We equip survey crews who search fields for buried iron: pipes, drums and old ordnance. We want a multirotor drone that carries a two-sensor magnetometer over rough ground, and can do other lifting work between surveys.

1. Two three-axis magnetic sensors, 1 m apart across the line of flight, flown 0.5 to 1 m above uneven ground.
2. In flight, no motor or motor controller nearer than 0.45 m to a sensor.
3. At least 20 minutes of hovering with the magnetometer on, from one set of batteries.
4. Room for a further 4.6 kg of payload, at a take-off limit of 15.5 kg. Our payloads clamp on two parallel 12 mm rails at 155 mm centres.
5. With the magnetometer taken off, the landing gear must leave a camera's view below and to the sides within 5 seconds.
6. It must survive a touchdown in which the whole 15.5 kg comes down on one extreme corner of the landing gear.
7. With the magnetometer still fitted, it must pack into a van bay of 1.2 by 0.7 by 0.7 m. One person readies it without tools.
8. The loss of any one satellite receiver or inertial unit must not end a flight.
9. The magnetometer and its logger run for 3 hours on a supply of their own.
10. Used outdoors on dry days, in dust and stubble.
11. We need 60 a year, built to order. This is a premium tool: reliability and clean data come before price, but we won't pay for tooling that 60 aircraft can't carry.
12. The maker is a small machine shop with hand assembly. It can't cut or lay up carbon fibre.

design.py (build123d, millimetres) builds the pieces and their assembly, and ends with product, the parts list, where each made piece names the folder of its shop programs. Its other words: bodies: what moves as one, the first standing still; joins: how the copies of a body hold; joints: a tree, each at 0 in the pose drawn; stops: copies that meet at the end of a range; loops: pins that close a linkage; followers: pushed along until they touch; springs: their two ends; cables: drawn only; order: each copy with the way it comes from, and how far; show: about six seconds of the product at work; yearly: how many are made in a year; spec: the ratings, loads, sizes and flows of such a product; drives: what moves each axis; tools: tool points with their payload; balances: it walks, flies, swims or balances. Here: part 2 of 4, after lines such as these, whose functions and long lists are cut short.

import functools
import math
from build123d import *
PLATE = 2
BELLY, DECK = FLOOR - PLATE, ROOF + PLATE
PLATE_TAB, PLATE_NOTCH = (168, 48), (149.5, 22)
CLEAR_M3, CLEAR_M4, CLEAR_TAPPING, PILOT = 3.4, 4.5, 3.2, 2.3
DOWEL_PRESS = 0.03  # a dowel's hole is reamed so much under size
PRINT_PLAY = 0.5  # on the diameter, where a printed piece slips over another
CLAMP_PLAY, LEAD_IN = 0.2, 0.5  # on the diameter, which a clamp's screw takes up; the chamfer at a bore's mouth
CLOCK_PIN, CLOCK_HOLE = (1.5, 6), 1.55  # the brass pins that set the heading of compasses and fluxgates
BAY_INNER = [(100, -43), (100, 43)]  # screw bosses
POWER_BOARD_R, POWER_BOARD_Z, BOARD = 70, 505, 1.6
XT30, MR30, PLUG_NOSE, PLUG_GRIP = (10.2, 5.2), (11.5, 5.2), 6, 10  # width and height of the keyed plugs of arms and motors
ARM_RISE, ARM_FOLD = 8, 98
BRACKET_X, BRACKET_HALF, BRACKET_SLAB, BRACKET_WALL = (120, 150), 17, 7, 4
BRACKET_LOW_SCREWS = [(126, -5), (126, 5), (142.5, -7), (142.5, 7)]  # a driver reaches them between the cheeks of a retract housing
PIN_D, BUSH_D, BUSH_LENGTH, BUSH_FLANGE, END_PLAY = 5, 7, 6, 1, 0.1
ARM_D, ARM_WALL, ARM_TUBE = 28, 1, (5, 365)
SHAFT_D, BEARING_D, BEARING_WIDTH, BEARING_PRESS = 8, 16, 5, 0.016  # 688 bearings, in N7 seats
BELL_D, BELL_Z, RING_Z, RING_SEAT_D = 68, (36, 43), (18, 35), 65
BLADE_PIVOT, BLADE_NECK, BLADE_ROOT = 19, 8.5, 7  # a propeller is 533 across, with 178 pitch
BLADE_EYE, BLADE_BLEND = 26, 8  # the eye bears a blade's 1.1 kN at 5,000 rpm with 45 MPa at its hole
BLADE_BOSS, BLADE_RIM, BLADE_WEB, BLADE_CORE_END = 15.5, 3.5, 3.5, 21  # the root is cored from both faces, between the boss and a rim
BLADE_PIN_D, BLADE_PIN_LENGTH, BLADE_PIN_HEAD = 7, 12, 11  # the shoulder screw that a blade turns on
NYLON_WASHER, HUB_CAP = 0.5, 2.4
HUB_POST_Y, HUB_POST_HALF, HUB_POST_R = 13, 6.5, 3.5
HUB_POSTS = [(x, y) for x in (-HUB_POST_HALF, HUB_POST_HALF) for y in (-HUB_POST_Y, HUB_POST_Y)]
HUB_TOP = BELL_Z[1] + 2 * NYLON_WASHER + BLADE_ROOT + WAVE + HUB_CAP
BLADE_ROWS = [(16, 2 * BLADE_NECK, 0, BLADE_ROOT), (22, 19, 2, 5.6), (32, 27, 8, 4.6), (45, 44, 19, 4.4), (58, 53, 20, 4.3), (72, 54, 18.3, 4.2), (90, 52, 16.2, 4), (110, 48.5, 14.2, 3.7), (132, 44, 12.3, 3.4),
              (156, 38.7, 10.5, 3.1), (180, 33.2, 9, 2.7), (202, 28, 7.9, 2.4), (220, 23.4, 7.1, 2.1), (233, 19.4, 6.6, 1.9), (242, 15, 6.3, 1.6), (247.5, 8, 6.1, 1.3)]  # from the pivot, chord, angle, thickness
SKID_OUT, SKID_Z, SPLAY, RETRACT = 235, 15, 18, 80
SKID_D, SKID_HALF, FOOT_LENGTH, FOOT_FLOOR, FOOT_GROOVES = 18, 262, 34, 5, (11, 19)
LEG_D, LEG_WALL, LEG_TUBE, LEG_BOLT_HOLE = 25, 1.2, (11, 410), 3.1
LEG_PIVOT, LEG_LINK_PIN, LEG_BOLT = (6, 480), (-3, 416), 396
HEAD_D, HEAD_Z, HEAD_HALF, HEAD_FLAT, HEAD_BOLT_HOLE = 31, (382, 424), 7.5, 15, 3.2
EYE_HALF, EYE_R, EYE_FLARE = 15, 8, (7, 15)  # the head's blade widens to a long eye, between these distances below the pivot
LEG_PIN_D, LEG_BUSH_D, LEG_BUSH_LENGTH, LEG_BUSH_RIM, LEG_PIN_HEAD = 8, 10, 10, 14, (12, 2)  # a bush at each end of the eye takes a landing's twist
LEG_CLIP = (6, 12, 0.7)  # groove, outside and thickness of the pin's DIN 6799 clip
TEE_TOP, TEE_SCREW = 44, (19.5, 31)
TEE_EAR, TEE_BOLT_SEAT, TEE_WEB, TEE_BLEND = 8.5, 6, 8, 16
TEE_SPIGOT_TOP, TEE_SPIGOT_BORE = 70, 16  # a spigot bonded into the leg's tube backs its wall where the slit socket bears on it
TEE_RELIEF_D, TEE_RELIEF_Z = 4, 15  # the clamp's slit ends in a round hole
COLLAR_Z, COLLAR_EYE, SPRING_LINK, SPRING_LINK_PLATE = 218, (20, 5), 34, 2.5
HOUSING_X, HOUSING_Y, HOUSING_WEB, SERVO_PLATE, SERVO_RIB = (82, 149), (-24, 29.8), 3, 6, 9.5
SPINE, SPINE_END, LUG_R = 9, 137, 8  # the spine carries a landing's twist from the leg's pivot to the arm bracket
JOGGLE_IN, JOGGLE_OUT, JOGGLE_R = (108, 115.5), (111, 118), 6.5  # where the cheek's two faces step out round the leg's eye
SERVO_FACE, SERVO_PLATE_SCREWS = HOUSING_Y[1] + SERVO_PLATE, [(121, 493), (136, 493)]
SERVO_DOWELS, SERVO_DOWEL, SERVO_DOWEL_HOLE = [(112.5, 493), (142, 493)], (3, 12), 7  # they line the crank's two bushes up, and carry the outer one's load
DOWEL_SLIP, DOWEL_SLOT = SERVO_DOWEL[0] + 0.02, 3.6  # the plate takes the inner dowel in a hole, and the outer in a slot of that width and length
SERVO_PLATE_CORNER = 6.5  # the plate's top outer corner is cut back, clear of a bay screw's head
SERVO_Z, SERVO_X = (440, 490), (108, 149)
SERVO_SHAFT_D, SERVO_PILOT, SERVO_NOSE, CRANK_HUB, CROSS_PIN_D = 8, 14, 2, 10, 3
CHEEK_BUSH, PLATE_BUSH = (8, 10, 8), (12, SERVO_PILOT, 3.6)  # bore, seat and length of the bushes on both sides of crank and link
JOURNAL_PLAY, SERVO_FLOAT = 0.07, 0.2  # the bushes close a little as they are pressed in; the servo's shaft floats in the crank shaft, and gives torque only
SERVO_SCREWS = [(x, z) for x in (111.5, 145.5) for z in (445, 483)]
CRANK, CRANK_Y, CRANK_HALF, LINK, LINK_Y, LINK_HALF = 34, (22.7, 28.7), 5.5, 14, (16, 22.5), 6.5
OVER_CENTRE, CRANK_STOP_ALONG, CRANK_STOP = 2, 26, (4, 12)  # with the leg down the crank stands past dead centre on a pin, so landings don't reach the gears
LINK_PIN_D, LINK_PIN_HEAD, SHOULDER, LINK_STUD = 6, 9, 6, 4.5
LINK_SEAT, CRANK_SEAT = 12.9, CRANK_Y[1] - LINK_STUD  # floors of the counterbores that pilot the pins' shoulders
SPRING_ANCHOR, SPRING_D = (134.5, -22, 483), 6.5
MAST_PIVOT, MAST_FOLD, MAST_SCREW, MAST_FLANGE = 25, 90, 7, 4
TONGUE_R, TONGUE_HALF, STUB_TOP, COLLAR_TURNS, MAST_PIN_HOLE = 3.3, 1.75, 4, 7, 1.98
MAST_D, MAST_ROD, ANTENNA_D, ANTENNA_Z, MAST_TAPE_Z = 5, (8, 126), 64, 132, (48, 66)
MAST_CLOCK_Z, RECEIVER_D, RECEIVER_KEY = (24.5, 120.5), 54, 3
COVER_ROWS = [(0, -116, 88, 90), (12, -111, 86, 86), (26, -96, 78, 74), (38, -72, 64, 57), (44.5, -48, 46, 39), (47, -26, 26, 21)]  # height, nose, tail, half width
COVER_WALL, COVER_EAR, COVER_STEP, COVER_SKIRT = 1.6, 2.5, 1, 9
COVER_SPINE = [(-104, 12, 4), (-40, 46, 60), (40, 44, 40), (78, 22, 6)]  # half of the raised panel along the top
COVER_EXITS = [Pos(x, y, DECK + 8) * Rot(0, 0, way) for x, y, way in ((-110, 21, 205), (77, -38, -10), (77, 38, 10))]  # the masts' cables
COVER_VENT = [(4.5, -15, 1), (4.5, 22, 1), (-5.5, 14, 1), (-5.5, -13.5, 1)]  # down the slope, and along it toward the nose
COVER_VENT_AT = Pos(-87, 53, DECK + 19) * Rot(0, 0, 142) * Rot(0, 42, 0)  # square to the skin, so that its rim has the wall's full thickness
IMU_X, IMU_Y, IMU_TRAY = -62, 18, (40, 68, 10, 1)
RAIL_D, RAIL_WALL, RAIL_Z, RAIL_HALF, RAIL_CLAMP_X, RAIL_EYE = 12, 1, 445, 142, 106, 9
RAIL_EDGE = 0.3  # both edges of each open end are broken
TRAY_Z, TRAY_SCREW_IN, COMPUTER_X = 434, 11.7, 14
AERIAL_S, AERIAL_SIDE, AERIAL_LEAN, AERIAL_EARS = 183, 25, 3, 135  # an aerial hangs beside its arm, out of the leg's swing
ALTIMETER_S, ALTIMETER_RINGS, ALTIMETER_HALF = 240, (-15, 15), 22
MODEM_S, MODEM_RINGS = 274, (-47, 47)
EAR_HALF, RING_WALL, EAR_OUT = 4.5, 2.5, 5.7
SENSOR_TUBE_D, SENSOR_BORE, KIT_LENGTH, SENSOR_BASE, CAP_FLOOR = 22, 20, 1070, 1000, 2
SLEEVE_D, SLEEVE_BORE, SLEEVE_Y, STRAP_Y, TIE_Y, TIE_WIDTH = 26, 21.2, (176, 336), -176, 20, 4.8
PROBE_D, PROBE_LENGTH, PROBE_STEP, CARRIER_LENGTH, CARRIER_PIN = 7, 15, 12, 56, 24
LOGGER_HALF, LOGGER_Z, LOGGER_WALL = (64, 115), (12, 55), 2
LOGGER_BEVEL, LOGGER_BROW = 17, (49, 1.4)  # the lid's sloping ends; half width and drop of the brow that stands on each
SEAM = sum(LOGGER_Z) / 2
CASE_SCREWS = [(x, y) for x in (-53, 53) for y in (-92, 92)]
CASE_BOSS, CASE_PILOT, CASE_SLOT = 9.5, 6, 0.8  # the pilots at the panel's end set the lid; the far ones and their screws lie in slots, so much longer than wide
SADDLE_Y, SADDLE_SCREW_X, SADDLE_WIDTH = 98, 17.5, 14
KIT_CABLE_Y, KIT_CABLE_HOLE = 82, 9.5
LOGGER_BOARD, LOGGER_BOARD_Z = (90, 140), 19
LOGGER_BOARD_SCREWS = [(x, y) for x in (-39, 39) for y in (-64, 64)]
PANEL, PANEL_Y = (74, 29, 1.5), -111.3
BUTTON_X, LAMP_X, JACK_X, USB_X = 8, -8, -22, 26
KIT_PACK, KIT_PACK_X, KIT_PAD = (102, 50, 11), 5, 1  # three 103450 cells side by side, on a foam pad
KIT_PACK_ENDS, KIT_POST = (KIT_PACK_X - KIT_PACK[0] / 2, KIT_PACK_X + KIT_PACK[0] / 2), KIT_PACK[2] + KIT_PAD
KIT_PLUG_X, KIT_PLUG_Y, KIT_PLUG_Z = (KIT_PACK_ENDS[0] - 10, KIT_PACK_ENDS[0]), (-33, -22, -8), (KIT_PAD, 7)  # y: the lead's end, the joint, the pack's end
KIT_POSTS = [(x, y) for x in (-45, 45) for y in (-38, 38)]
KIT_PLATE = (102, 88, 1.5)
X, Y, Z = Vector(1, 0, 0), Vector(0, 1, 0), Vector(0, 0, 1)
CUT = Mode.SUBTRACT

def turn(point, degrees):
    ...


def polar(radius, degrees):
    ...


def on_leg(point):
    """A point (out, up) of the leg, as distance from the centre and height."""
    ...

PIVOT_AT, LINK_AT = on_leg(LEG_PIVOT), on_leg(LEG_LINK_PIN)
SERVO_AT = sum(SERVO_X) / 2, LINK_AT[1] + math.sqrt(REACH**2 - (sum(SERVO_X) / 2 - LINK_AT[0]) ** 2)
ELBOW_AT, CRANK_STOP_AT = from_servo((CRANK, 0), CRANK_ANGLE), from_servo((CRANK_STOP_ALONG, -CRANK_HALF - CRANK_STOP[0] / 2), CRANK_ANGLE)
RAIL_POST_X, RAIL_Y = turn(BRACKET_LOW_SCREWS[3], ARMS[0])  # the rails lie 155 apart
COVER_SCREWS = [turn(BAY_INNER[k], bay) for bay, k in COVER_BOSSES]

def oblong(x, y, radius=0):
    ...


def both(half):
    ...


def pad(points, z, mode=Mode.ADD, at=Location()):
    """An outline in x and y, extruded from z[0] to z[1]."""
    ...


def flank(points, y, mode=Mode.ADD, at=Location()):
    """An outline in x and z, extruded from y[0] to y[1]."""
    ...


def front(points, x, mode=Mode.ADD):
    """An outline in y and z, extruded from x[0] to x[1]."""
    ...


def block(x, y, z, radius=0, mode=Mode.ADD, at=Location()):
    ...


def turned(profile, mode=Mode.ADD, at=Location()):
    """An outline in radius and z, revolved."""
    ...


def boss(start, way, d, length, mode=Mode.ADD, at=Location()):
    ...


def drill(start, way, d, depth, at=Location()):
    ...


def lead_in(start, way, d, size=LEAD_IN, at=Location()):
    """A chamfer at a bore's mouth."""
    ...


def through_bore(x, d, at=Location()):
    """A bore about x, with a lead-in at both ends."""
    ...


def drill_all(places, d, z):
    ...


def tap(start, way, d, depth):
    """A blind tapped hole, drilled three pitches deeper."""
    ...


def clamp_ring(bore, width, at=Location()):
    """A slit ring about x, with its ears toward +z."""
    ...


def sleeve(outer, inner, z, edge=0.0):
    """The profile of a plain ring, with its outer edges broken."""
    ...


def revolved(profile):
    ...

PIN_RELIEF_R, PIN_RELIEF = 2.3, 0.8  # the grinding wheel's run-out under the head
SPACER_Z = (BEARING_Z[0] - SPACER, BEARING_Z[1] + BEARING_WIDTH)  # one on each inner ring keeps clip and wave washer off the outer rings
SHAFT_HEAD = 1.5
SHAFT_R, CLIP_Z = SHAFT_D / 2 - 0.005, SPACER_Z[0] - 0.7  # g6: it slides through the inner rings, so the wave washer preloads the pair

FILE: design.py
MOTOR_SHAFT = [(0, CLIP_Z - 2), (SHAFT_R - 0.5, CLIP_Z - 2), (SHAFT_R, CLIP_Z - 1.5), (SHAFT_R, CLIP_Z - 0.05), (3, CLIP_Z - 0.05), (3, SPACER_Z[0]), (SHAFT_R, SPACER_Z[0]),
               (SHAFT_R, BELL_Z[0]), (SHAFT_D / 2 + 0.02, BELL_Z[0] + 0.3), (SHAFT_D / 2 + 0.02, BELL_Z[1]), (5, BELL_Z[1]), (5, BELL_Z[1] + SHAFT_HEAD - 0.3),
               (4.7, BELL_Z[1] + SHAFT_HEAD), (0, BELL_Z[1] + SHAFT_HEAD)]  # groove for DIN 6799 6; the top is pressed into the bell


def make_motor_shaft():
    return revolved(MOTOR_SHAFT)


def make_hub_cap():
    under = HUB_TOP - HUB_CAP
    with BuildPart() as cap:
        pad([(-27, -7, 6), (-11, -17.5, 6), (11, -17.5, 6), (27, -7, 6), (27, 7, 6), (11, 17.5, 6), (-11, 17.5, 6), (-27, 7, 6)], (under, HUB_TOP))
        for x, y in HUB_POSTS:
            boss((x, y, BELL_Z[1]), Z, 2 * HUB_POST_R, under - BELL_Z[1])
        drill_all([(x, 0) for x in both(BLADE_PIVOT)], BLADE_PIN_D, (under, HUB_TOP))
        drill_all(HUB_POSTS, CLEAR_M3, (BELL_Z[1], HUB_TOP))
        drill((0, 0, under), Z, 12, HUB_CAP)
    return cap.part


def blade_chord(row):
    """Leading and trailing edge of one row, and the height of the land that both end in."""
    s, chord, angle, thick = row
    wide, drop = polar(chord, angle)
    ahead = wide * (0.3 + 0.2 * max(0, 1 - (s - BLADE_ROWS[0][0]) / 34) ** 1.5)
    land = 0.7 + (BLADE_ROOT - 0.7) * max(0, 1 - (s - BLADE_ROWS[0][0]) / 29) ** 2
    return Vector(s, ahead, drop * ahead / wide), Vector(s, ahead - wide, drop * (ahead / wide - 1)), land


def blade_section(row):
    nose, tail, land = blade_chord(row)
    stations = ((0, 0), (0.06, 0.5), (0.16, 0.85), (0.33, 1), (0.55, 0.86), (0.8, 0.46), (1, 0))
    sides = [[nose + (tail - nose) * u + Z * (way * land / 2 + share * full * (row[3] - land)) for u, full in stations] for way, share in ((1, 0.85), (-1, -0.15))]
    upper, lower = (Edge.make_spline(points, parameters=[u for u, _ in stations]) for points in sides)
    return Face(Wire([upper, Edge.make_line(sides[0][-1], sides[1][-1]), lower, Edge.make_line(sides[1][0], sides[0][0])]))


def blade_root(inset, end):
    """The outline of eye and neck, drawn in by the inset."""
    with BuildSketch() as root:
        Circle(BLADE_EYE / 2 - inset)
        Rectangle(end, 2 * (BLADE_NECK - inset), align=(Align.MIN, Align.CENTER))
        fillet(root.vertices().filter_by_position(Axis.X, 1, end - 1), BLADE_BLEND + inset)
        if inset:
            fillet(root.vertices().group_by(Axis.X)[-1], BLADE_NECK - inset - 0.5)
            Circle(BLADE_BOSS / 2, mode=CUT)
    return root.sketch


@functools.cache
def make_blade_anticlockwise():
    """Half of a 21 x 7 inch folding propeller."""
    root, core = blade_root(0, BLADE_ROWS[0][0]), blade_root(BLADE_RIM, BLADE_CORE_END)
    with BuildPart() as blade:
        loft([blade_section(row) for row in BLADE_ROWS])
        extrude(root, BLADE_ROOT / 2, both=True)
        for side in (1, -1):
            extrude(Pos(0, 0, side * BLADE_WEB / 2) * core, BLADE_ROOT, dir=Z * side, mode=CUT)
        drill((0, 0, -BLADE_ROOT / 2), Z, BLADE_PIN_D + 0.2, BLADE_ROOT)
    return blade.part


def make_blade_clockwise():
    return mirror(make_blade_anticlockwise(), Plane.XZ)


# Landing gear
CHEEK_Y = (HEAD_HALF + BUSH_FLANGE + END_PLAY, BRACKET_HALF)
LUG_Y = (EYE_HALF + BUSH_FLANGE + END_PLAY, -HOUSING_Y[0])
BAY_SCREW_HEADS, HEAD_ROOM = [turn(BAY_INNER[1], -30), turn(BAY_INNER[0], 30)], (6.5, 2.8)  # the bays' screws that a housing covers


def make_retract_housing():
    """A lug and a cheek carry the leg's pin, outside the head's eye; the cheek steps in, and reaches on to the crank's inner bush."""
    under, spine, rib = BELLY - HOUSING_WEB, BELLY - SPINE, HOUSING_Y[1] - SERVO_RIB
    (out, up), (x, z), back = PIVOT_AT, SERVO_AT, PIVOT_AT[0] - LUG_R
    anchor_x, anchor_y, anchor_z = SPRING_ANCHOR
    with BuildPart() as housing:
        block(HOUSING_X, HOUSING_Y, (under, BELLY))
        pad([(back, -LUG_Y[1]), (out + 13, -LUG_Y[1], 6), (SPINE_END, -9, 6), (SPINE_END, rib, 6.5), (SERVO_X[1], rib), (SERVO_X[1], HOUSING_Y[1]), (back, HOUSING_Y[1])],
            (spine, under))  # the spine, and the rib that carries the servo plate
        flank([(back, spine), (back, up - 4, LUG_R), (SPINE_END, z - 16, SPINE_END - x), (SPINE_END, spine)], (CHEEK_Y[0], LUG_Y[1]))
        flank([(out + 11, spine - 4, 4.5), (out + 11, up - 6, 4.5), (x - 16, z + 10, 4.5), (x, z + 10, 4.5), (x, spine - 4, 4.5)], (CHEEK_Y[0], LUG_Y[1]), CUT)
        pad([(back, CHEEK_Y[0]), (JOGGLE_IN[1], CHEEK_Y[0]), (JOGGLE_IN[0], LUG_Y[0], JOGGLE_R), (back, LUG_Y[0])], (z - 16, spine), CUT)
        pad([(JOGGLE_OUT[0], LUG_Y[1]), (JOGGLE_OUT[1], CHEEK_Y[1], JOGGLE_R), (SPINE_END, CHEEK_Y[1]), (SPINE_END, LUG_Y[1])], (z - 16, spine), CUT)
        flank([(back, spine), (back, up - LUG_R, LUG_R), (out + LUG_R, up - LUG_R, LUG_R), (out + LUG_R, spine)], (-LUG_Y[1], -LUG_Y[0]))
        flank([(anchor_x - 5, under), (anchor_x - 5, anchor_z, 4), (anchor_x + 5, anchor_z, 4), (anchor_x + 5, under)], (anchor_y - 2, anchor_y + 2))
        drill((anchor_x, anchor_y - 2, anchor_z + 4), Y, 2.5, 4)  # takes the spring's hook
        drill((out, -LUG_Y[1], up), Y, LEG_PIN_D, 2 * LUG_Y[1])
        lead_in((out, -LUG_Y[1], up), Y, LEG_PIN_D)
        drill((x, CHEEK_Y[0], z), Y, CHEEK_BUSH[1], CHEEK_Y[1] - CHEEK_Y[0])
        lead_in((x, CHEEK_Y[1], z), -Y, CHEEK_BUSH[1])
        for along, height in SERVO_PLATE_SCREWS:
            tap((along, HOUSING_Y[1], height), -Y, 3, SERVO_RIB)
        for along, height in SERVO_DOWELS:
            drill((along, HOUSING_Y[1], height), -Y, SERVO_DOWEL[0] - DOWEL_PRESS, SERVO_DOWEL_HOLE)
        drill_all(BRACKET_LOW_SCREWS, CLEAR_M3, (under, BELLY))
        drill_all(BRACKET_LOW_SCREWS[:2], HEAD_ROOM[0], (spine, under))
        drill_all(BAY_SCREW_HEADS, HEAD_ROOM[0], (BELLY - HEAD_ROOM[1], BELLY))
    return housing.part


def flanged_bush(bore, seat, length):
    """Its profile, from the flange's face; it is pressed into the seat."""
    r, rim, end = seat / 2 + 0.015, seat / 2 + 1.5, BUSH_FLANGE + length
    return [(bore / 2 + 0.4, 0), (rim, 0), (rim, BUSH_FLANGE), (r, BUSH_FLANGE), (r, end - 0.4), (r - 0.25, end), (bore / 2, end), (bore / 2, 0.4)]


def make_cheek_bush():
    return revolved(flanged_bush(*CHEEK_BUSH))


def make_plate_bush():
    return revolved(flanged_bush(*PLATE_BUSH))


CROSS_PIN_Y, SERVO_SHAFT_END = sum(CRANK_Y) / 2, CRANK_Y[0] + 0.2
JOURNAL_R = [(bush[0] - JOURNAL_PLAY) / 2 for bush in (CHEEK_BUSH, PLATE_BUSH)]
JOURNAL_ENDS, JOURNAL_STEP = (CHEEK_Y[1] - CHEEK_BUSH[2], HOUSING_Y[1] + PLATE_BUSH[2]), CHEEK_Y[1] + BUSH_FLANGE + END_PLAY
COUPLING_D, COUPLING_FLOOR = SERVO_SHAFT_D + SERVO_FLOAT, SERVO_SHAFT_END - 0.6
CRANK_SHAFT = [(0, JOURNAL_ENDS[0]), (JOURNAL_R[0] - LEAD_IN, JOURNAL_ENDS[0]), (JOURNAL_R[0], JOURNAL_ENDS[0] + LEAD_IN), (JOURNAL_R[0], JOURNAL_STEP), (JOURNAL_R[1] - 0.3, JOURNAL_STEP),
               (JOURNAL_R[1], JOURNAL_STEP + 0.3), (JOURNAL_R[1], JOURNAL_ENDS[1] - 0.3), (JOURNAL_R[1] - 0.3, JOURNAL_ENDS[1]), (COUPLING_D / 2 + 0.3, JOURNAL_ENDS[1]),
               (COUPLING_D / 2, JOURNAL_ENDS[1] - 0.3), (COUPLING_D / 2, COUPLING_FLOOR), (0, COUPLING_FLOOR)]


def make_crank_shaft():
    """It takes the link's force into the two bushes, past the servo"""
    with BuildPart() as shaft:
        turned(CRANK_SHAFT)
        drill((0, -CRANK_HUB, CROSS_PIN_Y), Y, CROSS_PIN_D + 0.02, 2 * CRANK_HUB)
    return shaft.part


def make_servo_plate():
    y, left, right, low = (HOUSING_Y[1], SERVO_FACE), SERVO_X[0] - 1, SERVO_X[1] + 1, SERVO_Z[0] - 1
    lug_x, lug_z = (round(v - 6) for v in CRANK_STOP_AT)
    with BuildPart() as plate:
        flank([(lug_x, lug_z, 5), (lug_x + 12, lug_z, 5), (lug_x + 22, low, 6), (right, low, 3), (right, BELLY - SERVO_PLATE_CORNER, 3), (right - SERVO_PLATE_CORNER, BELLY, 3),
               (left, BELLY, 3), (left, low + 9, 6), (lug_x, low, 6)], y)
        drill((SERVO_AT[0], y[0], SERVO_AT[1]), Y, SERVO_PILOT, SERVO_PLATE)
        flank(oblong((SERVO_X[0] + 10, SERVO_X[1] - 10), (SERVO_AT[1] + 13, SERVO_Z[1] - 11), 4), y, CUT)
        for places, d in ((SERVO_SCREWS, 3), (SERVO_PLATE_SCREWS, CLEAR_M3), (SERVO_DOWELS[:1], DOWEL_SLIP), ([CRANK_STOP_AT], CRANK_STOP[0] - DOWEL_PRESS)):
            for x, z in places:
                drill((x, y[0], z), Y, d, SERVO_PLATE)
        x, z = SERVO_DOWELS[1]
        flank(oblong(both(DOWEL_SLOT / 2), both(DOWEL_SLIP / 2), DOWEL_SLIP / 2), y, CUT, Pos(x, 0, z))
    return plate.part


SERVO_FLANGE = 2.5


def make_servo_case():
    y = SERVO_FACE
    with BuildPart() as case:
        flank(oblong(SERVO_X, SERVO_Z, 2), (y, y + SERVO_FLANGE))
        flank(oblong((SERVO_X[0] + 7, SERVO_X[1] - 7), SERVO_Z, 3), (y, y + 22))
        boss((SERVO_AT[0], y, SERVO_AT[1]), -Y, SERVO_PILOT - 0.1, SERVO_NOSE)
        drill((SERVO_AT[0], y - SERVO_NOSE, SERVO_AT[1]), Y, SERVO_SHAFT_D + 0.05, SERVO_NOSE + 12)
        for x, z in SERVO_SCREWS:
            drill((x, y, z), Y, 3.2, SERVO_FLANGE)
    return case.part


def make_servo_motor():
    y = SERVO_FACE + 22
    with BuildPart() as motor:
        flank(oblong((SERVO_X[0] + 8, SERVO_X[1] - 8), (SERVO_Z[0] + 1, SERVO_Z[0] + 25), 3), (y, y + 26))
    return motor.part


def make_servo_shaft():
    with BuildPart() as shaft:
        boss((0, SERVO_SHAFT_END, 0), Y, SERVO_SHAFT_D - 0.02, SERVO_FACE + 12 - SERVO_SHAFT_END)
        drill((0, CROSS_PIN_Y, -CRANK_HUB), Z, CROSS_PIN_D + SERVO_FLOAT / 2, 2 * CRANK_HUB)
    return shaft.part


def make_retract_crank():
    with BuildPart() as crank:
        hub = CRANK_HUB
        half = [(-hub, -hub, 7), (6, -hub, 10), (18, -CRANK_HALF, 10), (CRANK + CRANK_HALF, -CRANK_HALF, CRANK_HALF)]
        flank(half + [(x, -z, r) for x, z, r in half[::-1]], CRANK_Y)
        drill((0, CRANK_Y[0], 0), Y, PLATE_BUSH[0], CRANK_Y[1] - CRANK_Y[0])
        drill((CRANK, CRANK_Y[0], 0), Y, 4, CRANK_Y[1] - CRANK_Y[0])
        drill((CRANK, CRANK_Y[0], 0), Y, LINK_PIN_D, CRANK_SEAT - CRANK_Y[0])
        drill((0, CROSS_PIN_Y, -hub), Z, CROSS_PIN_D - DOWEL_PRESS, 2 * hub)  # the cross pin carries the servo's torque
    return crank.part


def make_retract_link():
    with BuildPart() as link:
        flank(oblong((-LINK_HALF, LINK + LINK_HALF), both(LINK_HALF), LINK_HALF), LINK_Y)
        for x in (0, LINK):
            drill((x, LINK_Y[0], 0), Y, LINK_PIN_D, LINK_Y[1] - LINK_Y[0])
        drill((0, LINK_Y[0], 0), Y, LINK_PIN_HEAD + 0.5, CRANK_SEAT - SHOULDER + END_PLAY - LINK_Y[0])
        drill((LINK, LINK_Y[1], 0), -Y, LINK_PIN_HEAD + 0.5, LINK_Y[1] - LINK_SEAT - SHOULDER + END_PLAY)
    return link.part


HEAD_BAR, HEAD_TURNED, HEAD_TOP = 42, HEAD_Z[1] + 9, LEG_PIVOT[1] + EYE_R  # the eye is milled from the full bar; the socket and the blade's foot are turned
LEG_HEAD = [((LEG_D + 0.1) / 2 + 0.5, HEAD_Z[0]), (HEAD_D / 2 - 0.5, HEAD_Z[0]), (HEAD_D / 2, HEAD_Z[0] + 0.5), (HEAD_D / 2, HEAD_TURNED), (HEAD_BAR / 2, HEAD_TURNED), (HEAD_BAR / 2, HEAD_TOP),
            (0, HEAD_TOP), (0, LEG_TUBE[1]), ((LEG_D + 0.1) / 2, LEG_TUBE[1]), ((LEG_D + 0.1) / 2, HEAD_Z[0] + 0.5)]

def make_leg_head():
    out, up = LEG_PIVOT
    r = HEAD_D / 2
    with BuildPart() as head:
        turned(LEG_HEAD)
        half = [(30, 0), (30, HEAD_Z[1]), (HEAD_HALF, HEAD_Z[1]), (HEAD_HALF, up - EYE_FLARE[1], 8), (EYE_HALF, up - EYE_FLARE[0]), (EYE_HALF, HEAD_TOP)]
        front(half + [(-y, *rest) for y, *rest in half[::-1]], both(2 * r), Mode.INTERSECT)
        flank([(-30, 0), (30, 0), (30, HEAD_Z[1]), (out + 7, HEAD_Z[1], 5.5), (out + EYE_R, up - 20), (out + EYE_R, HEAD_TOP, EYE_R), (out - EYE_R, HEAD_TOP, EYE_R), (out - EYE_R, up - 20, 30),
               (-11, HEAD_Z[1], 5.5), (-30, HEAD_Z[1])], both(2 * r), Mode.INTERSECT)
        through_bore(both(EYE_HALF), LEG_BUSH_D, Pos(out, 0, up) * Rot(0, 0, 90))
        drill((LEG_LINK_PIN[0], LINK_SEAT, LEG_LINK_PIN[1]), Y, LINK_PIN_D, r - LINK_SEAT)
        tap((LEG_LINK_PIN[0], LINK_SEAT, LEG_LINK_PIN[1]), -Y, 4, LINK_STUD + 1.5)
        for side in (1, -1):
            drill((side * HEAD_FLAT, 0, LEG_BOLT), X * side, 7, r - HEAD_FLAT)  # seats of the leg's bolt and its lock nut
        drill((r, 0, LEG_BOLT), -X, HEAD_BOLT_HOLE, HEAD_D)
    return head.part


LEG_BUSH_END, LEG_BUSH_R, LEG_BUSH_EDGE = BUSH_FLANGE + LEG_BUSH_LENGTH, LEG_BUSH_D / 2 + 0.015, 0.3
LEG_BUSH = [(LEG_PIN_D / 2 + LEG_BUSH_EDGE, 0), (LEG_BUSH_RIM / 2 - LEAD_IN, 0), (LEG_BUSH_RIM / 2, LEAD_IN), (LEG_BUSH_RIM / 2, BUSH_FLANGE), (LEG_BUSH_R, BUSH_FLANGE),
            (LEG_BUSH_R, LEG_BUSH_END - 0.4), (LEG_BUSH_D / 2 - 0.25, LEG_BUSH_END), (LEG_PIN_D / 2 + LEG_BUSH_EDGE, LEG_BUSH_END),
            (LEG_PIN_D / 2, LEG_BUSH_END - LEG_BUSH_EDGE), (LEG_PIN_D / 2, LEG_BUSH_EDGE)]


def make_leg_bush():
    """It is pressed into the eye; the flange's chamfer leads in between lug and cheek"""
    return revolved(LEG_BUSH)


LEG_PIN_GRIP, LEG_PIN_R = 2 * LUG_Y[1] + END_PLAY, LEG_PIN_D / 2 - 0.02
LEG_PIN_GROOVE, LEG_PIN_END, LEG_PIN_RELIEF_R = (LEG_PIN_GRIP, LEG_PIN_GRIP + LEG_CLIP[2] + 0.05), LEG_PIN_GRIP + 2.8, LEG_PIN_D / 2 - 0.2
LEG_PIN = [(0, -LEG_PIN_HEAD[1]), (LEG_PIN_HEAD[0] / 2 - 0.3, -LEG_PIN_HEAD[1]), (LEG_PIN_HEAD[0] / 2, 0.3 - LEG_PIN_HEAD[1]), (LEG_PIN_HEAD[0] / 2, 0),
           (LEG_PIN_RELIEF_R, 0), (LEG_PIN_RELIEF_R, PIN_RELIEF), (LEG_PIN_R, PIN_RELIEF),
           (LEG_PIN_R, LEG_PIN_GROOVE[0]), (LEG_CLIP[0] / 2, LEG_PIN_GROOVE[0]), (LEG_CLIP[0] / 2, LEG_PIN_GROOVE[1]), (LEG_PIN_R, LEG_PIN_GROOVE[1]),
           (LEG_PIN_R, LEG_PIN_END - LEAD_IN), (LEG_PIN_R - LEAD_IN, LEG_PIN_END), (0, LEG_PIN_END)]


def make_leg_pin():
    """Hardened to 48 HRC, and ground"""
    return revolved(LEG_PIN)


def make_leg_tube():
    with BuildPart() as tube:
        turned(sleeve(LEG_D, LEG_D - 2 * LEG_WALL, LEG_TUBE))
        drill((-LEG_D / 2, 0, LEG_BOLT), X, LEG_BOLT_HOLE, LEG_D)  # one through bolt with a lock nut holds the leg, so that it comes off for transport
    return tube.part


def make_skid():
    return revolved(sleeve(SKID_D, SKID_D - 2 * LEG_WALL, both(SKID_HALF)))


def make_skid_tee():
    out, up = TEE_SCREW
    with BuildPart() as ears:
        half = [(10, TEE_EAR + 3), (13, TEE_EAR, 5), (out + 5.5, TEE_EAR)]
        pad(half + [(x, -y, *rest) for x, y, *rest in half[::-1]], (0, TEE_TOP))
        flank([(10, up - 6.5), (out + 5.5, up - 6.5, 4), (out + 5.5, up + 6.5, 4), (10, up + 6.5)], both(LEG_D), Mode.INTERSECT)
    with BuildPart() as tee:
        turned([(0, -36), (13, -36, 1), (13, -31), (12, -30), (12, 30), (13, 31), (13, 36, 1), (0, 36)], at=Rot(90, 0, 0))
        turned([(0, -3), (11.5, -3), (15, 8, 10), (15, 23), (15.5, 24), (15.5, TEE_TOP, 0.8), (0, TEE_TOP)])
        half = [(31, 6), (31, 11), (14, 11, TEE_BLEND), (14, 28)]
        front(half + [(-y, *rest) for y, *rest in half[::-1]], both(TEE_WEB / 2))
        add(ears.part)
        block((out - 3.7, out + 3.7), (TEE_BOLT_SEAT, TEE_EAR + 3), (up - 7, up + 7), mode=CUT)  # an open slot keeps the bolt from turning
        through_bore(both(36), SKID_D + 0.1, Rot(0, 0, 90))  # the skid is bonded in
        drill((0, 0, LEG_TUBE[0]), Z, LEG_D + CLAMP_PLAY, TEE_TOP)
        lead_in((0, 0, TEE_TOP), -Z, LEG_D + CLAMP_PLAY, 2 * LEAD_IN)
        block((0, out + 6), both(0.7), (TEE_RELIEF_Z, TEE_TOP), mode=CUT)
        drill((0, 0, TEE_RELIEF_Z), X, TEE_RELIEF_D, out)
        drill((out, -TEE_EAR, up), Y, CLEAR_M4, 2 * TEE_EAR)
    return tee.part


def make_leg_spigot():
    """It is bonded into the foot of the leg's tube"""
    return revolved(sleeve(LEG_D - 2 * LEG_WALL - 0.1, TEE_SPIGOT_BORE, (LEG_TUBE[0], TEE_SPIGOT_TOP), LEAD_IN))


def make_tee_lever():
    """A wing on the clamp's nut; z is the screw's axis."""
    with BuildPart() as lever:
        turned([(0, 0), (4, 0), (5.8, 3), (5.8, 12, 1), (0, 12)])
        flank([(0, 6.5), (19, 10.5, 2), (21, 19, 3), (13, 18, 3), (0, 12)], both(2))
        drill((0, 0, 0), Z, CLEAR_M4, 12)
        pad([polar(4.1, a) for a in range(30, 390, 60)], (LEVER_SEAT, 20), CUT)
    return lever.part


LEVER_SEAT = 6


def make_foot():
    r, bore = SKID_Z, SKID_D / 2 - 0.4  # stretched over the skid
    grooves = [corner for z in FOOT_GROOVES for corner in ((r, z - 1), (r - 1, z), (r, z + 1))]
    return revolved([(0, 0), (r - 3, 0, 3), (r, 7, 6), *grooves, (r, FOOT_LENGTH - 7, 6), (r - 3, FOOT_LENGTH, 1.5), (bore, FOOT_LENGTH), (bore, FOOT_FLOOR), (0, FOOT_FLOOR)])


def make_spring_collar():
    out, up = COLLAR_EYE
    y = SPRING_LINK_PLATE / 2
    with BuildPart() as collar:
        flank([(10, -4.5), (out + 4, up - 5, 3), (out + 4, up + 4, 4), (out - 4, up + 4, 3), (10, 4.5)], (y, y + 8))
        clamp_ring(LEG_D, 9, Rot(0, -90, 0))
        drill((0, 0, -5), Z, LEG_D + CLAMP_PLAY, 15)
        drill((out, y, up), Y, PILOT, 8)
    return collar.part


def make_spring_link():
    with BuildPart() as link:
        pad([(-4.5, -4.5, 4), (5, -4.5), (8, -6, 4), (SPRING_LINK - 7, -6, 4), (SPRING_LINK, -2.5, 1.5), (SPRING_LINK, 2.5, 1.5), (SPRING_LINK - 7, 6, 4), (8, 6, 4), (5, 4.5), (-4.5, 4.5, 4)],
            both(SPRING_LINK_PLATE / 2))
        block((8, SPRING_LINK - 9), both(3), both(2), 3, CUT)
        drill_all([(0, 0)], CLEAR_TAPPING, both(2))
        drill_all([(SPRING_LINK - 4, 0)], 2.5, both(2))
    return link.part


SPRING_FOOT = on_leg((COLLAR_EYE[0], COLLAR_Z + COLLAR_EYE[1] + SPRING_LINK))
SPRING_ENDS = Vector(SPRING_FOOT[0], 0, SPRING_FOOT[1]), Vector(SPRING_ANCHOR)
SPRING_FITTED, SPRING_WIRE, SPRING_FREE = (SPRING_ENDS[1] - SPRING_ENDS[0]).length, 1, 150


def make_leg_spring():
    return revolved(sleeve(SPRING_D, SPRING_D - 2 * SPRING_WIRE, (0, SPRING_FITTED)))


# Masts; all but the foot are measured from the fold's pin
MAST_FOOT = [(0, 0), (11, 0), (11, MAST_FLANGE - 0.5), (10.5, MAST_FLANGE), (5, MAST_FLANGE), (5, MAST_PIVOT + STUB_TOP - 0.3), (4.7, MAST_PIVOT + STUB_TOP), (0, MAST_PIVOT + STUB_TOP)]


def make_mast_foot():
    with BuildPart() as foot:
        turned(MAST_FOOT)
        block(both(6), both(TONGUE_HALF + 0.05), (MAST_PIVOT - TONGUE_R, MAST_PIVOT + STUB_TOP), mode=CUT)
        drill((0, -5, MAST_PIVOT), Y, MAST_PIN_HOLE, 10)
        drill_all([(0, y) for y in both(MAST_SCREW)], 3, (0, MAST_FLANGE))
    return foot.part


FERRULE_THREAD, FERRULE_TOP = (6.3, 22), 27  # M8 x 1
MAST_FERRULE = [(0, -TONGUE_R), (TONGUE_R, -TONGUE_R), (TONGUE_R, FERRULE_THREAD[0]), (4, FERRULE_THREAD[0] + 0.7), (4, FERRULE_THREAD[1] - 0.7), (TONGUE_R, FERRULE_THREAD[1]),
                (TONGUE_R, FERRULE_TOP), (MAST_D / 2 + 0.05, FERRULE_TOP), (MAST_D / 2 + 0.05, MAST_ROD[0]), (0, MAST_ROD[0])]


def make_mast_ferrule():
    with BuildPart() as ferrule:
        turned(MAST_FERRULE)
        for y in ((-5, -TONGUE_HALF), (TONGUE_HALF, 5)):
            block(both(5), y, (-TONGUE_R, FERRULE_THREAD[0]), mode=CUT)
        flank([(-5, -TONGUE_R), (TONGUE_R, -TONGUE_R, TONGUE_R), (TONGUE_R, 3), (5, 5), (5, 30), (-5, 30)], both(5), Mode.INTERSECT)  # the square heel stops it upright
        drill((0, -5, 0), Y, 2.05, 10)
        drill((0, -5, MAST_CLOCK_Z[0]), Y, CLOCK_HOLE, 10)
    return ferrule.part


COLLAR_TOP = 16
MAST_COLLAR = [(5.4, 0), (6.2, 0), (6.5, 0.3), (6.5, COLLAR_TOP - 1), (5.5, COLLAR_TOP), (4, COLLAR_TOP), (4, STUB_TOP), (5.05, STUB_TOP), (5.05, 0.35)]


def make_mast_collar():
    return revolved(MAST_COLLAR)


def make_mast_rod():
    with BuildPart() as rod:
        turned(sleeve(MAST_D, 0, MAST_ROD))
        for z in MAST_CLOCK_Z:
            drill((0, -MAST_D, z), Y, CLOCK_HOLE, 2 * MAST_D)
    return rod.part


def make_mast_tape():
    """Wound round the rod and the cable beside it."""
    r = MAST_D / 2 + 0.03
    with BuildPart() as tape:
        block(both(r + 0.4), (-r - 0.4, r + 3.4), MAST_TAPE_Z, r + 0.4)
        block(both(r), (-r, r + 3), MAST_TAPE_Z, r, CUT)
    return tape.part


ANTENNA_CABLE_Y = 22


def make_antenna_base():
    r, z = ANTENNA_D / 2, ANTENNA_Z
    with BuildPart() as base:
        turned([(0, z - 6), (MAST_D / 2 + 0.2, z - 6), (MAST_D / 2 + 0.2, z - 17), (4.5, z - 17), (4.5, z - 6), (7, z - 4), (r - 4, z - 4), (r - 4, z - 5.2), (r - 2, z - 5.2, 1), (r, z - 2.5, 2), (r, z),
                (r - 1.5, z), (r - 1.5, z - 2.5), (0, z - 2.5)])
        for angle in (30, 90, 150):
            for way in (0, 180):
                block((4, r - 3), both(0.8), (z - 5.2, z - 3.5), at=Rot(0, 0, angle + way))
        for angle in (60, 180, 300):
            block((RECEIVER_D / 2 + 0.2, r - 3.3), both(3), (z - 2.5, z - 1), at=Rot(0, 0, angle))  # centre the receiver
        block((RECEIVER_D / 2 - RECEIVER_KEY, r - 3.3), both(RECEIVER_KEY / 2 - 0.1), (z - 2.5, z - 1))  # sets the compass's heading
        drill_all([(-ANTENNA_CABLE_Y, 0)], 5, (z - 4.5, z))
        drill((0, -5, MAST_CLOCK_Z[1]), Y, CLOCK_PIN[0] + 0.2, 10)
    return base.part


def make_antenna_cap():
    r, z = ANTENNA_D / 2, ANTENNA_Z
    return revolved([(r - 3, z - 2), (r - 1.7, z - 2), (r - 1.7, z), (r, z), (r - 0.8, z + 7, 4.5), (14, z + 10, 50), (0, z + 10), (0, z + 8.7), (14, z + 8.7, 48), (r - 3, z + 5.8, 2.5)])


def make_satellite_receiver():
    """Ceramic patch on its board"""
    z = ANTENNA_Z - 2.5
    with BuildPart() as receiver:
        boss((0, 0, z), Z, RECEIVER_D, BOARD)
        block((RECEIVER_D / 2 - RECEIVER_KEY - 0.3, RECEIVER_D), both(RECEIVER_KEY / 2), (z, z + BOARD), mode=CUT)
        block(both(12.5), both(12.5), (z + BOARD, z + BOARD + 4), 2)
    return receiver.part


# Cover and avionics
def dome(wall):
    sections = []
    for height, nose, tail, half in COVER_ROWS:
        middle, long = (nose + tail) / 2, (tail - nose) / 2
        steep = height / COVER_ROWS[-1][0]
        inset, z = wall * (1 - 0.6 * steep**3), DECK + height - wall * (steep**2 if height else 1)
        full = lambda v: math.copysign(abs(v) ** (2 / 2.4), v)
        points = [(middle + (long - inset) * full(c), (half - inset) * full(s), z) for c, s in (polar(1, 7.5 + 15 * k) for k in range(24))]
        sections.append(Face(Wire(Edge.make_spline(points, periodic=True, parameters=list(range(25))))))
    return sections


def make_cover():
    with BuildPart() as spine:
        loft(dome(-COVER_STEP))
        pad(COVER_SPINE + [(x, -y, r) for x, y, r in COVER_SPINE[::-1]], (DECK, DECK + 60), Mode.INTERSECT)
    with BuildPart() as skirt:  # a band along the foot of both flanks and the tail
        loft(dome(-COVER_STEP))
        block((COVER_SPINE[0][0] + 8, PLATE_TAB[0]), both(PLATE_TAB[0]), (DECK, DECK + COVER_SKIRT), mode=Mode.INTERSECT)
    with BuildPart() as vents:
        pad(COVER_VENT, both(5), at=COVER_VENT_AT)
        mirror(about=Plane.XZ)
    with BuildPart() as cover:
        loft(dome(0))
        add([spine.part, skirt.part])
        loft(dome(COVER_WALL), mode=CUT)
        for x, y in COVER_SCREWS:
            at = Pos(x, y, DECK) * Rot(0, 0, math.degrees(math.atan2(y, x)))
            block((-20, 5.5) if abs(y) > COVER_ROWS[0][3] else (-5.5, 9), both(5.5), (0, COVER_EAR), 3, at=at)
            block((-4, 14), both(4), (COVER_EAR, 40), 4, CUT, at)  # the driver's way, open to the outside
            drill((0, 0, 0), Z, CLEAR_TAPPING, COVER_EAR, at)
        for at in COVER_EXITS:
            drill((-8, 0, 0), X, 9, 24, at)
            block((-8, 16), both(2.5), (-9, 0), mode=CUT, at=at)  # open to the rim, so that the cover lifts off the cables
        add(vents.part, mode=CUT)
    return cover.part


def unit(length, width, height):
    """The case of a bought electronic unit, with a row of sockets along each side"""
    with BuildPart() as case:
        block(both(length / 2), both(width / 2), (0, height), 3)
        chamfer(case.faces().sort_by(Axis.Z)[-1].edges(), 1)
        for side in both(width / 2):
            for k in range(count := int((length - 8) // 12)):
                x = 12 * (k - (count - 1) / 2)
                block((x - 4.5, x + 4.5), (side - 3, side + 3), (height / 2 - 2.5, height / 2 + 2.5), mode=CUT)
    return case.part


def make_imu_tray():
    long, wide, high, t = IMU_TRAY
    y = wide / 2
    with BuildPart() as tray:
        front([(-y, high), (-y, 0, 2 * t), (y, 0, 2 * t), (y, high), (y - t, high), (y - t, t, t), (t - y, t, t), (t - y, high)], both(long / 2))
    return tray.part


def slab(length, width, height, radius=0):
    with BuildPart() as piece:
        block(both(length / 2), both(width / 2), (0, height), radius)
    return piece.part


# Accessory frame
POST_LENGTH = BELLY - RAIL_Z - RAIL_EYE
RAIL_POST = [(1.5, 0), (4.5, 0), (5, 0.5), (5, POST_LENGTH - 0.5), (4.5, POST_LENGTH), (1.15, POST_LENGTH), (1.15, POST_LENGTH + 1.5), (1.5, POST_LENGTH + 1.85), (1.5, POST_LENGTH + 7.6),
             (1.1, POST_LENGTH + 8), (0, POST_LENGTH + 8), (0, 11), (1.25, 11), (1.25, 9), (1.5, 9)]


def make_rail_post():
    return revolved(RAIL_POST)


def make_rail_eye():
    with BuildPart() as eye:
        front(oblong(both(8.5), both(RAIL_EYE), 5), both(6))
        through_bore(both(6), RAIL_D + 0.4)
        drill((0, 0, -RAIL_EYE), Z, CLEAR_M3, 2 * RAIL_EYE)
    return eye.part


RAIL_END = [(RAIL_D / 2, RAIL_HALF - RAIL_EDGE), (RAIL_D / 2 - RAIL_EDGE, RAIL_HALF), (RAIL_D / 2 - RAIL_WALL + RAIL_EDGE, RAIL_HALF), (RAIL_D / 2 - RAIL_WALL, RAIL_HALF - RAIL_EDGE)]
RAIL = RAIL_END + [(r, -z) for r, z in RAIL_END[::-1]]


def make_rail():
    with BuildPart() as rail:
        turned(RAIL)
        for z in both(RAIL_POST_X):
            drill((-RAIL_D / 2, 0, z), X, CLEAR_M3, RAIL_D)
    return rail.part


def make_rail_clamp():
    sole = TRAY_Z + PLATE - RAIL_Z
    with BuildPart() as clamp:
        front([(-16.5, sole, 1), (8.5, sole, 6), (8.5, 8.5, 8), (-6, 8.5, 5), (-8, EAR_HALF), (-16.5, EAR_HALF, 1)], both(6))
        through_bore(both(6), RAIL_D + CLAMP_PLAY)
        block(both(6), (-17, 0), both(0.6), mode=CUT)
        drill((0, -TRAY_SCREW_IN, sole), Z, CLEAR_M3, 20)
    return clamp.part


TRAY_SCREWS = [(x, y) for x in both(RAIL_CLAMP_X) for y in both(RAIL_Y - TRAY_SCREW_IN)]


def make_accessory_plate():
    z, long, wide = (TRAY_Z, TRAY_Z + PLATE), RAIL_CLAMP_X + 7, RAIL_Y + 8
    half = [(long - 45, 15 - wide, 8), (long - 25, -wide, 5), (long, -wide, 5), (long, wide, 5), (long - 25, wide, 5), (long - 45, wide - 15, 8)]
    with BuildPart() as plate:
        pad(half + [(-x, -y, r) for x, y, r in half], z)
        for x in ((-100, -54), (78, 102)):
            block(x, both(48), z, 8, CUT)
        for y in ((-62, -42), (42, 62)):
            block((-40, 60), y, z, 6, CUT)
        drill_all(TRAY_SCREWS, CLEAR_M3, z)
    return plate.part


# Arm accessories, measured from the tube's axis
AERIAL = (14, 9, 72)
AERIAL_AT = Rot(0, AERIAL_LEAN, 0) * Pos(0, AERIAL_SIDE, -18)


def make_aerial_mount():
    with BuildPart() as mount:
        block(both(9), both(6.5), (-22, 30), 2.5, at=AERIAL_AT)
        block(both(6), (0, AERIAL_SIDE), both(10))
        clamp_ring(ARM_D, 16, Rot(AERIAL_EARS, 0, 0))
        block(both(AERIAL[0] / 2 + 0.2), both(AERIAL[1] / 2 + 0.2), (-22, 0), 2, CUT, AERIAL_AT)
    return mount.part


def make_aerial():
    with BuildPart() as aerial:
        block(both(AERIAL[0] / 2), both(AERIAL[1] / 2), (-22.5, 0), 2)
        block(both(8.5), both(6), (-AERIAL[2], -22.5), 3)
    return aerial.part


ALTIMETER_SEAT, ALTIMETER_SCREW_Y, ALTIMETER_GRIP = -20, 11, 17.5


def make_altimeter_mount():
    with BuildPart() as mount:
        block(both(ALTIMETER_HALF), both(15), (ALTIMETER_SEAT, ALTIMETER_SEAT + 3), 3)
        for x in ALTIMETER_RINGS:
            block((x - 5, x + 5), both(8), (ALTIMETER_SEAT, -12))
            clamp_ring(ARM_D, 10, Pos(x, 0, 0))
        drill_all([(0, y) for y in both(ALTIMETER_SCREW_Y)], CLEAR_M3, (ALTIMETER_SEAT, ALTIMETER_SEAT + 3))
    return mount.part


def make_altimeter():
    with BuildPart() as altimeter:
        block(both(ALTIMETER_HALF), both(15), (-20, 0), 4)
        for x in both(11):
            boss((x, 0, -20), -Z, 21, 19)
            drill((x, 0, -39), Z, 18, 2)
        drill_all([(0, y) for y in both(ALTIMETER_SCREW_Y)], CLEAR_M3, (-20, 0))
        drill_all([(0, y) for y in both(ALTIMETER_SCREW_Y)], 6.2, (-20, -ALTIMETER_GRIP))
    return altimeter.part


MODEM = (140, 24, 11)
MODEM_AT = Pos(0, 0, -38) * Rot(0, ARM_RISE, 0)


def make_modem_mount():
    with BuildPart() as mount:
        for x in MODEM_RINGS:
            block((x - 7, x + 7), both(6), (-50, -12))
        block(both(90), both(20), (-30, 0), mode=CUT, at=MODEM_AT)
        block(both(66), both(MODEM[1] / 2), (0, 2.5), 3, at=MODEM_AT)
        for x in MODEM_RINGS:
            clamp_ring(ARM_D, 14, Pos(x, 0, 0))
        add([MODEM_AT * Solid.make_cylinder(CLEAR_M3 / 2, 2.5, Plane((x, 0, 0))) for x in both(25)], mode=CUT)
    return mount.part


def make_modem():
    with BuildPart() as modem:
        front(oblong(both(MODEM[1] / 2), (-MODEM[2], 0), 2), both(MODEM[0] / 2))
        seam = -MODEM[2] / 2
        block(both(MODEM[0]), both(MODEM[1]), (seam - 0.3, seam + 0.3), mode=CUT)  # where its two shells meet
        block(both(MODEM[0] / 2 - 0.5), both(MODEM[1] / 2 - 0.5), (seam - 0.3, seam + 0.3))
        boss((MODEM[0] / 2 - 1, 0, seam + 1.5), X, 6.4, 11)  # the aerial's stub
        drill_all([(x, 0) for x in both(25)], 3, (-7, 0))
    return modem.part


# Survey kit
def logger_body(inset):
    (wide, long), (low, high) = LOGGER_HALF, LOGGER_Z
    wide, long, low, high = wide - inset, long - inset, low + inset, high - inset
    cut = 11 - 0.6 * inset
    with BuildPart() as body:
        pad([(x * a, y * b, 3) for a, b, way in ((1, 1, 1), (-1, 1, -1), (-1, -1, 1), (1, -1, -1)) for x, y in ((wide + 1, long - cut - 1), (wide - cut, long))[::way]], (low, high))
        flank([(1.5 - wide, low, 6 - inset), (wide - 1.5, low, 6 - inset), (wide, SEAM), (wide - 1.5, high, 8 - inset), (1.5 - wide, high, 8 - inset), (-wide, SEAM)], both(long), Mode.INTERSECT)
        front([(-long - 1, low), (long + 1, low), (long + 1, high - 3), (long - LOGGER_BEVEL, high), (LOGGER_BEVEL - long, high), (-long - 1, high - 3)], both(wide + 1), Mode.INTERSECT)
    return body.part


def logger_shell(z):
    """What both shells share: the wall, and the window and groove for the end panel."""
    wide, high, thick = PANEL
    add(logger_body(0))
    add(logger_body(LOGGER_WALL), mode=CUT)
    block(both(wide / 2 + 2), (1 - LOGGER_HALF[1], PANEL_Y + 1.7), (LOGGER_Z[0] + 1, LOGGER_Z[1] - 3.5))
    block(both(wide / 2 + 0.4), (PANEL_Y - thick - 0.2, PANEL_Y + 0.25), (SEAM - high / 2 - 0.25, SEAM + high / 2 + 0.25), mode=CUT)
    flank(oblong(both(wide / 2 - 3), (SEAM - high / 2 + 3, SEAM + high / 2 - 3), 3), (-LOGGER_HALF[1], PANEL_Y + 2), CUT)
    block(both(100), both(150), z, mode=Mode.INTERSECT)


CASE_SCREW_SEAT = SEAM - 3


def case_seats(d, z, mode=CUT):
    """One at each case screw: round at the panel's end, and drawn out along the case at the far end."""
    for x, y in CASE_SCREWS:
        if y < 0:
            boss((x, y, z[0]), Z, d, z[1] - z[0], mode)
        else:
            block(both(d / 2), both((d + CASE_SLOT) / 2), z, d / 2, mode, Pos(x, y))


def make_logger_base():
    low = LOGGER_Z[0]
    with BuildPart() as base:
        logger_shell((low, SEAM))
        case_seats(CASE_BOSS, (low + 1, SEAM), Mode.ADD)
        for x, y in CASE_SCREWS:
            boss((x, y, SEAM), Z, CASE_PILOT, 1.5)  # pilots the lid
        case_seats(6.2, (low, CASE_SCREW_SEAT))
        case_seats(CLEAR_M3, (low, SEAM + 2))
        for x, y in LOGGER_BOARD_SCREWS:
            boss((x, y, low + 1), Z, 6, LOGGER_BOARD_Z - low - 1)
        drill_all(LOGGER_BOARD_SCREWS, 1.7, (low + 1.2, LOGGER_BOARD_Z))
        for y in both(SADDLE_Y):
            flank([(-22.5, 0.5, 1), (22.5, 0.5, 1), (24, low + 1), (-24, low + 1)], (y - SADDLE_WIDTH / 2, y + SADDLE_WIDTH / 2))
            drill_all([(x, y) for x in both(SADDLE_SCREW_X)], PILOT, (0, 11))
        drill((0, -LOGGER_HALF[1], 0), Y, SENSOR_TUBE_D, 2 * LOGGER_HALF[1])
        boss((0, KIT_CABLE_Y, low), -Z, KIT_CABLE_HOLE - 0.4, 4)  # a hollow spigot clocks the logger on the tube, and shields the cables
        drill((0, KIT_CABLE_Y, low - 4), Z, KIT_CABLE_HOLE - 3, 4 + LOGGER_WALL)
    return base.part


def make_logger_lid():
    high = LOGGER_Z[1]
    with BuildPart() as lid:
        logger_shell((SEAM, high))
        for end in both(LOGGER_HALF[1]):
            crease = end - math.copysign(LOGGER_BEVEL, end)
            front([(crease, high), (end, high - LOGGER_BROW[1], 0.8), (end, high - 3.4), (crease, high - 1)], both(LOGGER_BROW[0]))
        case_seats(CASE_BOSS, (SEAM, high - 1.5), Mode.ADD)
        case_seats(CASE_PILOT + PRINT_PLAY, (SEAM, SEAM + 2))
        drill_all(CASE_SCREWS, PILOT, (SEAM, SEAM + 13))
        drill_all(KIT_POSTS, CLEAR_TAPPING, (high - LOGGER_WALL, high))
        for x in (KIT_PACK_ENDS[0] - 1.5, KIT_PACK_ENDS[1] + 1.5):
            block((x - 1, x + 1), (0, 18), (high - 1.2, high + 4))  # keep the pack in place
        for y in both(KIT_PACK[1] / 2 + 1.5):
            block(both(30), (y - 1, y + 1), (high - 1.2, high + 4))
    return lid.part


def make_end_panel():
    wide, high, thick = PANEL
    with BuildPart() as panel:
        block(both(wide / 2), both(high / 2), (0, thick), 1)
        for x, d in ((BUTTON_X, 12.2), (LAMP_X, 3.1), (JACK_X, 8.2)):
            drill_all([(x, 0)], d, (0, thick))
        block((USB_X - 4.5, USB_X + 4.5), both(2.5), (0, thick), 1, CUT)
    return panel.part


SADDLE_EAR = -4.5


def make_tube_saddle():
    with BuildPart() as saddle:
        boss((0, -SADDLE_WIDTH / 2, 0), Y, SENSOR_TUBE_D + 6, SADDLE_WIDTH)
        block(both(22.5), both(SADDLE_WIDTH / 2), (SADDLE_EAR, 0), 3)
        block(both(30), both(SADDLE_WIDTH), (-0.5, 20), mode=CUT)
        drill((0, -SADDLE_WIDTH / 2, 0), Y, SENSOR_TUBE_D, SADDLE_WIDTH)
        drill_all([(x, 0) for x in both(SADDLE_SCREW_X)], CLEAR_TAPPING, (SADDLE_EAR, 0))
    return saddle.part


def make_logger_board():
    with BuildPart() as board:
        block(both(LOGGER_BOARD[0] / 2), both(LOGGER_BOARD[1] / 2), (0, BOARD), 3)
        drill_all(LOGGER_BOARD_SCREWS, 2.7, (0, BOARD))
    return board.part


def make_kit_pack():
    with BuildPart() as pack:
        flank(oblong(KIT_PACK_ENDS, (KIT_PAD, KIT_POST), 2), both(KIT_PACK[1] / 2))
    return pack.part


def kit_plug_nose(wall, mode):
    (x0, x1), (z0, z1), y = KIT_PLUG_X, KIT_PLUG_Z, KIT_PLUG_Y[1]
    flank([(x0 + wall, z0 + wall), (x1 - wall, z0 + wall), (x1 - wall, z1 - wall), (x0 + wall + 1, z1 - wall), (x0 + wall, z1 - wall - 1)], (y, y + PLUG_NOSE), mode)


def make_kit_pack_plug():
    with BuildPart() as plug:
        block(KIT_PLUG_X, KIT_PLUG_Y[1:], KIT_PLUG_Z, 0.5)
        kit_plug_nose(1.2, CUT)
    return plug.part


def make_kit_lead_plug():
    """The black half, on the twisted lead."""
    with BuildPart() as plug:
        block((KIT_PLUG_X[0] + 0.5, KIT_PLUG_X[1] - 0.5), KIT_PLUG_Y[:2], KIT_PLUG_Z, 0.5)
        kit_plug_nose(1.18, Mode.ADD)
    return plug.part


def make_pack_plate():
    long, wide, thick = KIT_PLATE
    with BuildPart() as plate:
        block(both(long / 2), both(wide / 2), (0, thick), 6)
        block(both(27), both(20), (0, thick), 4, CUT)
        drill_all(KIT_POSTS, CLEAR_M3, (0, thick))
    return plate.part


def make_sensor_tube():
    half = KIT_LENGTH / 2 - CAP_FLOOR
    with BuildPart() as tube:
        boss((0, -half, 0), Y, SENSOR_TUBE_D, 2 * half)
        drill((0, -half, 0), Y, SENSOR_BORE, 2 * half)
        drill((0, KIT_CABLE_Y, 0), Z, KIT_CABLE_HOLE, SENSOR_TUBE_D / 2)
        drill_all([(0, y) for y in both(SENSOR_BASE / 2 + CARRIER_PIN)], CLOCK_HOLE, (0, SENSOR_TUBE_D / 2))  # in line with the logger's hole, under the caps
    return tube.part


def make_tube_sleeve():
    return revolved(sleeve(SLEEVE_D, SLEEVE_BORE, (0, SLEEVE_Y[1] - SLEEVE_Y[0])))


TUBE_CAP = [(0, 0), (12.5, 0), (13.5, 1), (13.5, 15.5), (13, 16), (SENSOR_TUBE_D / 2 + 0.5, 16), (SENSOR_TUBE_D / 2 + 0.05, 15.5), (SENSOR_TUBE_D / 2 + 0.05, CAP_FLOOR), (0, CAP_FLOOR)]


def make_tube_cap():
    return revolved(TUBE_CAP)


CARRIER_R, CARRIER_PIN_FOOT, WIRE_GROOVE, LEAD_GROOVE = SENSOR_BORE / 2 - 0.1, 4.9, (2, 1.1), (3, 2.2)  # the grooves' widths and depths
PROBE_LEADS = Rot(0, 0, 45)
PROBE_PLACES = [Pos(0, 0, -PROBE_STEP) * Rot(0, 90, 0), Rot(90, 0, 0), Pos(0, 0, PROBE_STEP + 4)]
END_SEAT = PROBE_PLACES[2].position.Z - PROBE_LENGTH / 2
PROBE_CARRIER = [*sleeve(2 * CARRIER_R, 0, both(CARRIER_LENGTH / 2), 0.8)[:-1], (PROBE_D / 2 + 0.3, CARRIER_LENGTH / 2), (PROBE_D / 2, CARRIER_LENGTH / 2 - 0.3), (PROBE_D / 2, END_SEAT), (0, END_SEAT)]

def make_probe_carrier():
    """Holds three probes square to each other, each on the floor of its seat; z lies along the tube"""
    with BuildPart() as carrier:
        turned(PROBE_CARRIER)
        for at in PROBE_PLACES[:2]:
            drill((0, 0, -PROBE_LENGTH / 2), Z, PROBE_D, 2 * CARRIER_R, at)
            turned(oblong((CARRIER_R - WIRE_GROOVE[1], CARRIER_R + 1), [at.position.Z + z for z in both(WIRE_GROOVE[0] / 2)]), CUT)  # leads the core's wires round
        block(both(LEAD_GROOVE[0] / 2), (CARRIER_R - LEAD_GROOVE[1], CARRIER_R), both(CARRIER_LENGTH / 2), mode=CUT, at=PROBE_LEADS)  # the leads' way
        for at in PROBE_PLACES:
            drill((0, 0, at.position.Z), Y, 2.5, CARRIER_R, PROBE_LEADS)
        for z in both(CARRIER_PIN):  # the outer one takes the pin, so both sensors face the same way
            drill((0, -CARRIER_PIN_FOOT, z), -Y, CLOCK_HOLE, CARRIER_R)
    return carrier.part


BOBBIN_R, BOBBIN_CHEEK, BOBBIN_WAIST, PROBE_CORE_D = PROBE_D / 2 - 0.02, 1.5, 5, 3
PROBE_BOBBIN = [(PROBE_CORE_D / 2, -PROBE_LENGTH / 2), (BOBBIN_R, -PROBE_LENGTH / 2), (BOBBIN_R, BOBBIN_CHEEK - PROBE_LENGTH / 2), (BOBBIN_WAIST / 2, BOBBIN_CHEEK - PROBE_LENGTH / 2),
                (BOBBIN_WAIST / 2, PROBE_LENGTH / 2 - BOBBIN_CHEEK), (BOBBIN_R, PROBE_LENGTH / 2 - BOBBIN_CHEEK), (BOBBIN_R, PROBE_LENGTH / 2), (PROBE_CORE_D / 2, PROBE_LENGTH / 2)]


def make_probe_bobbin():
    return revolved(PROBE_BOBBIN)


def make_pickup_winding():
    return revolved(sleeve(PROBE_D - 0.3, BOBBIN_WAIST, both(PROBE_LENGTH / 2 - BOBBIN_CHEEK)))


def make_probe_core():
    """Two half formers with amorphous ribbon and opposed excitation windings"""
    return revolved(sleeve(PROBE_CORE_D - 0.1, 0, both(PROBE_LENGTH / 2)))


TIE_LIFT, KIT_RING = 2.5, 18
LEG_TIE_Z = TEE_TOP + KIT_RING + 2 + TIE_WIDTH / 2
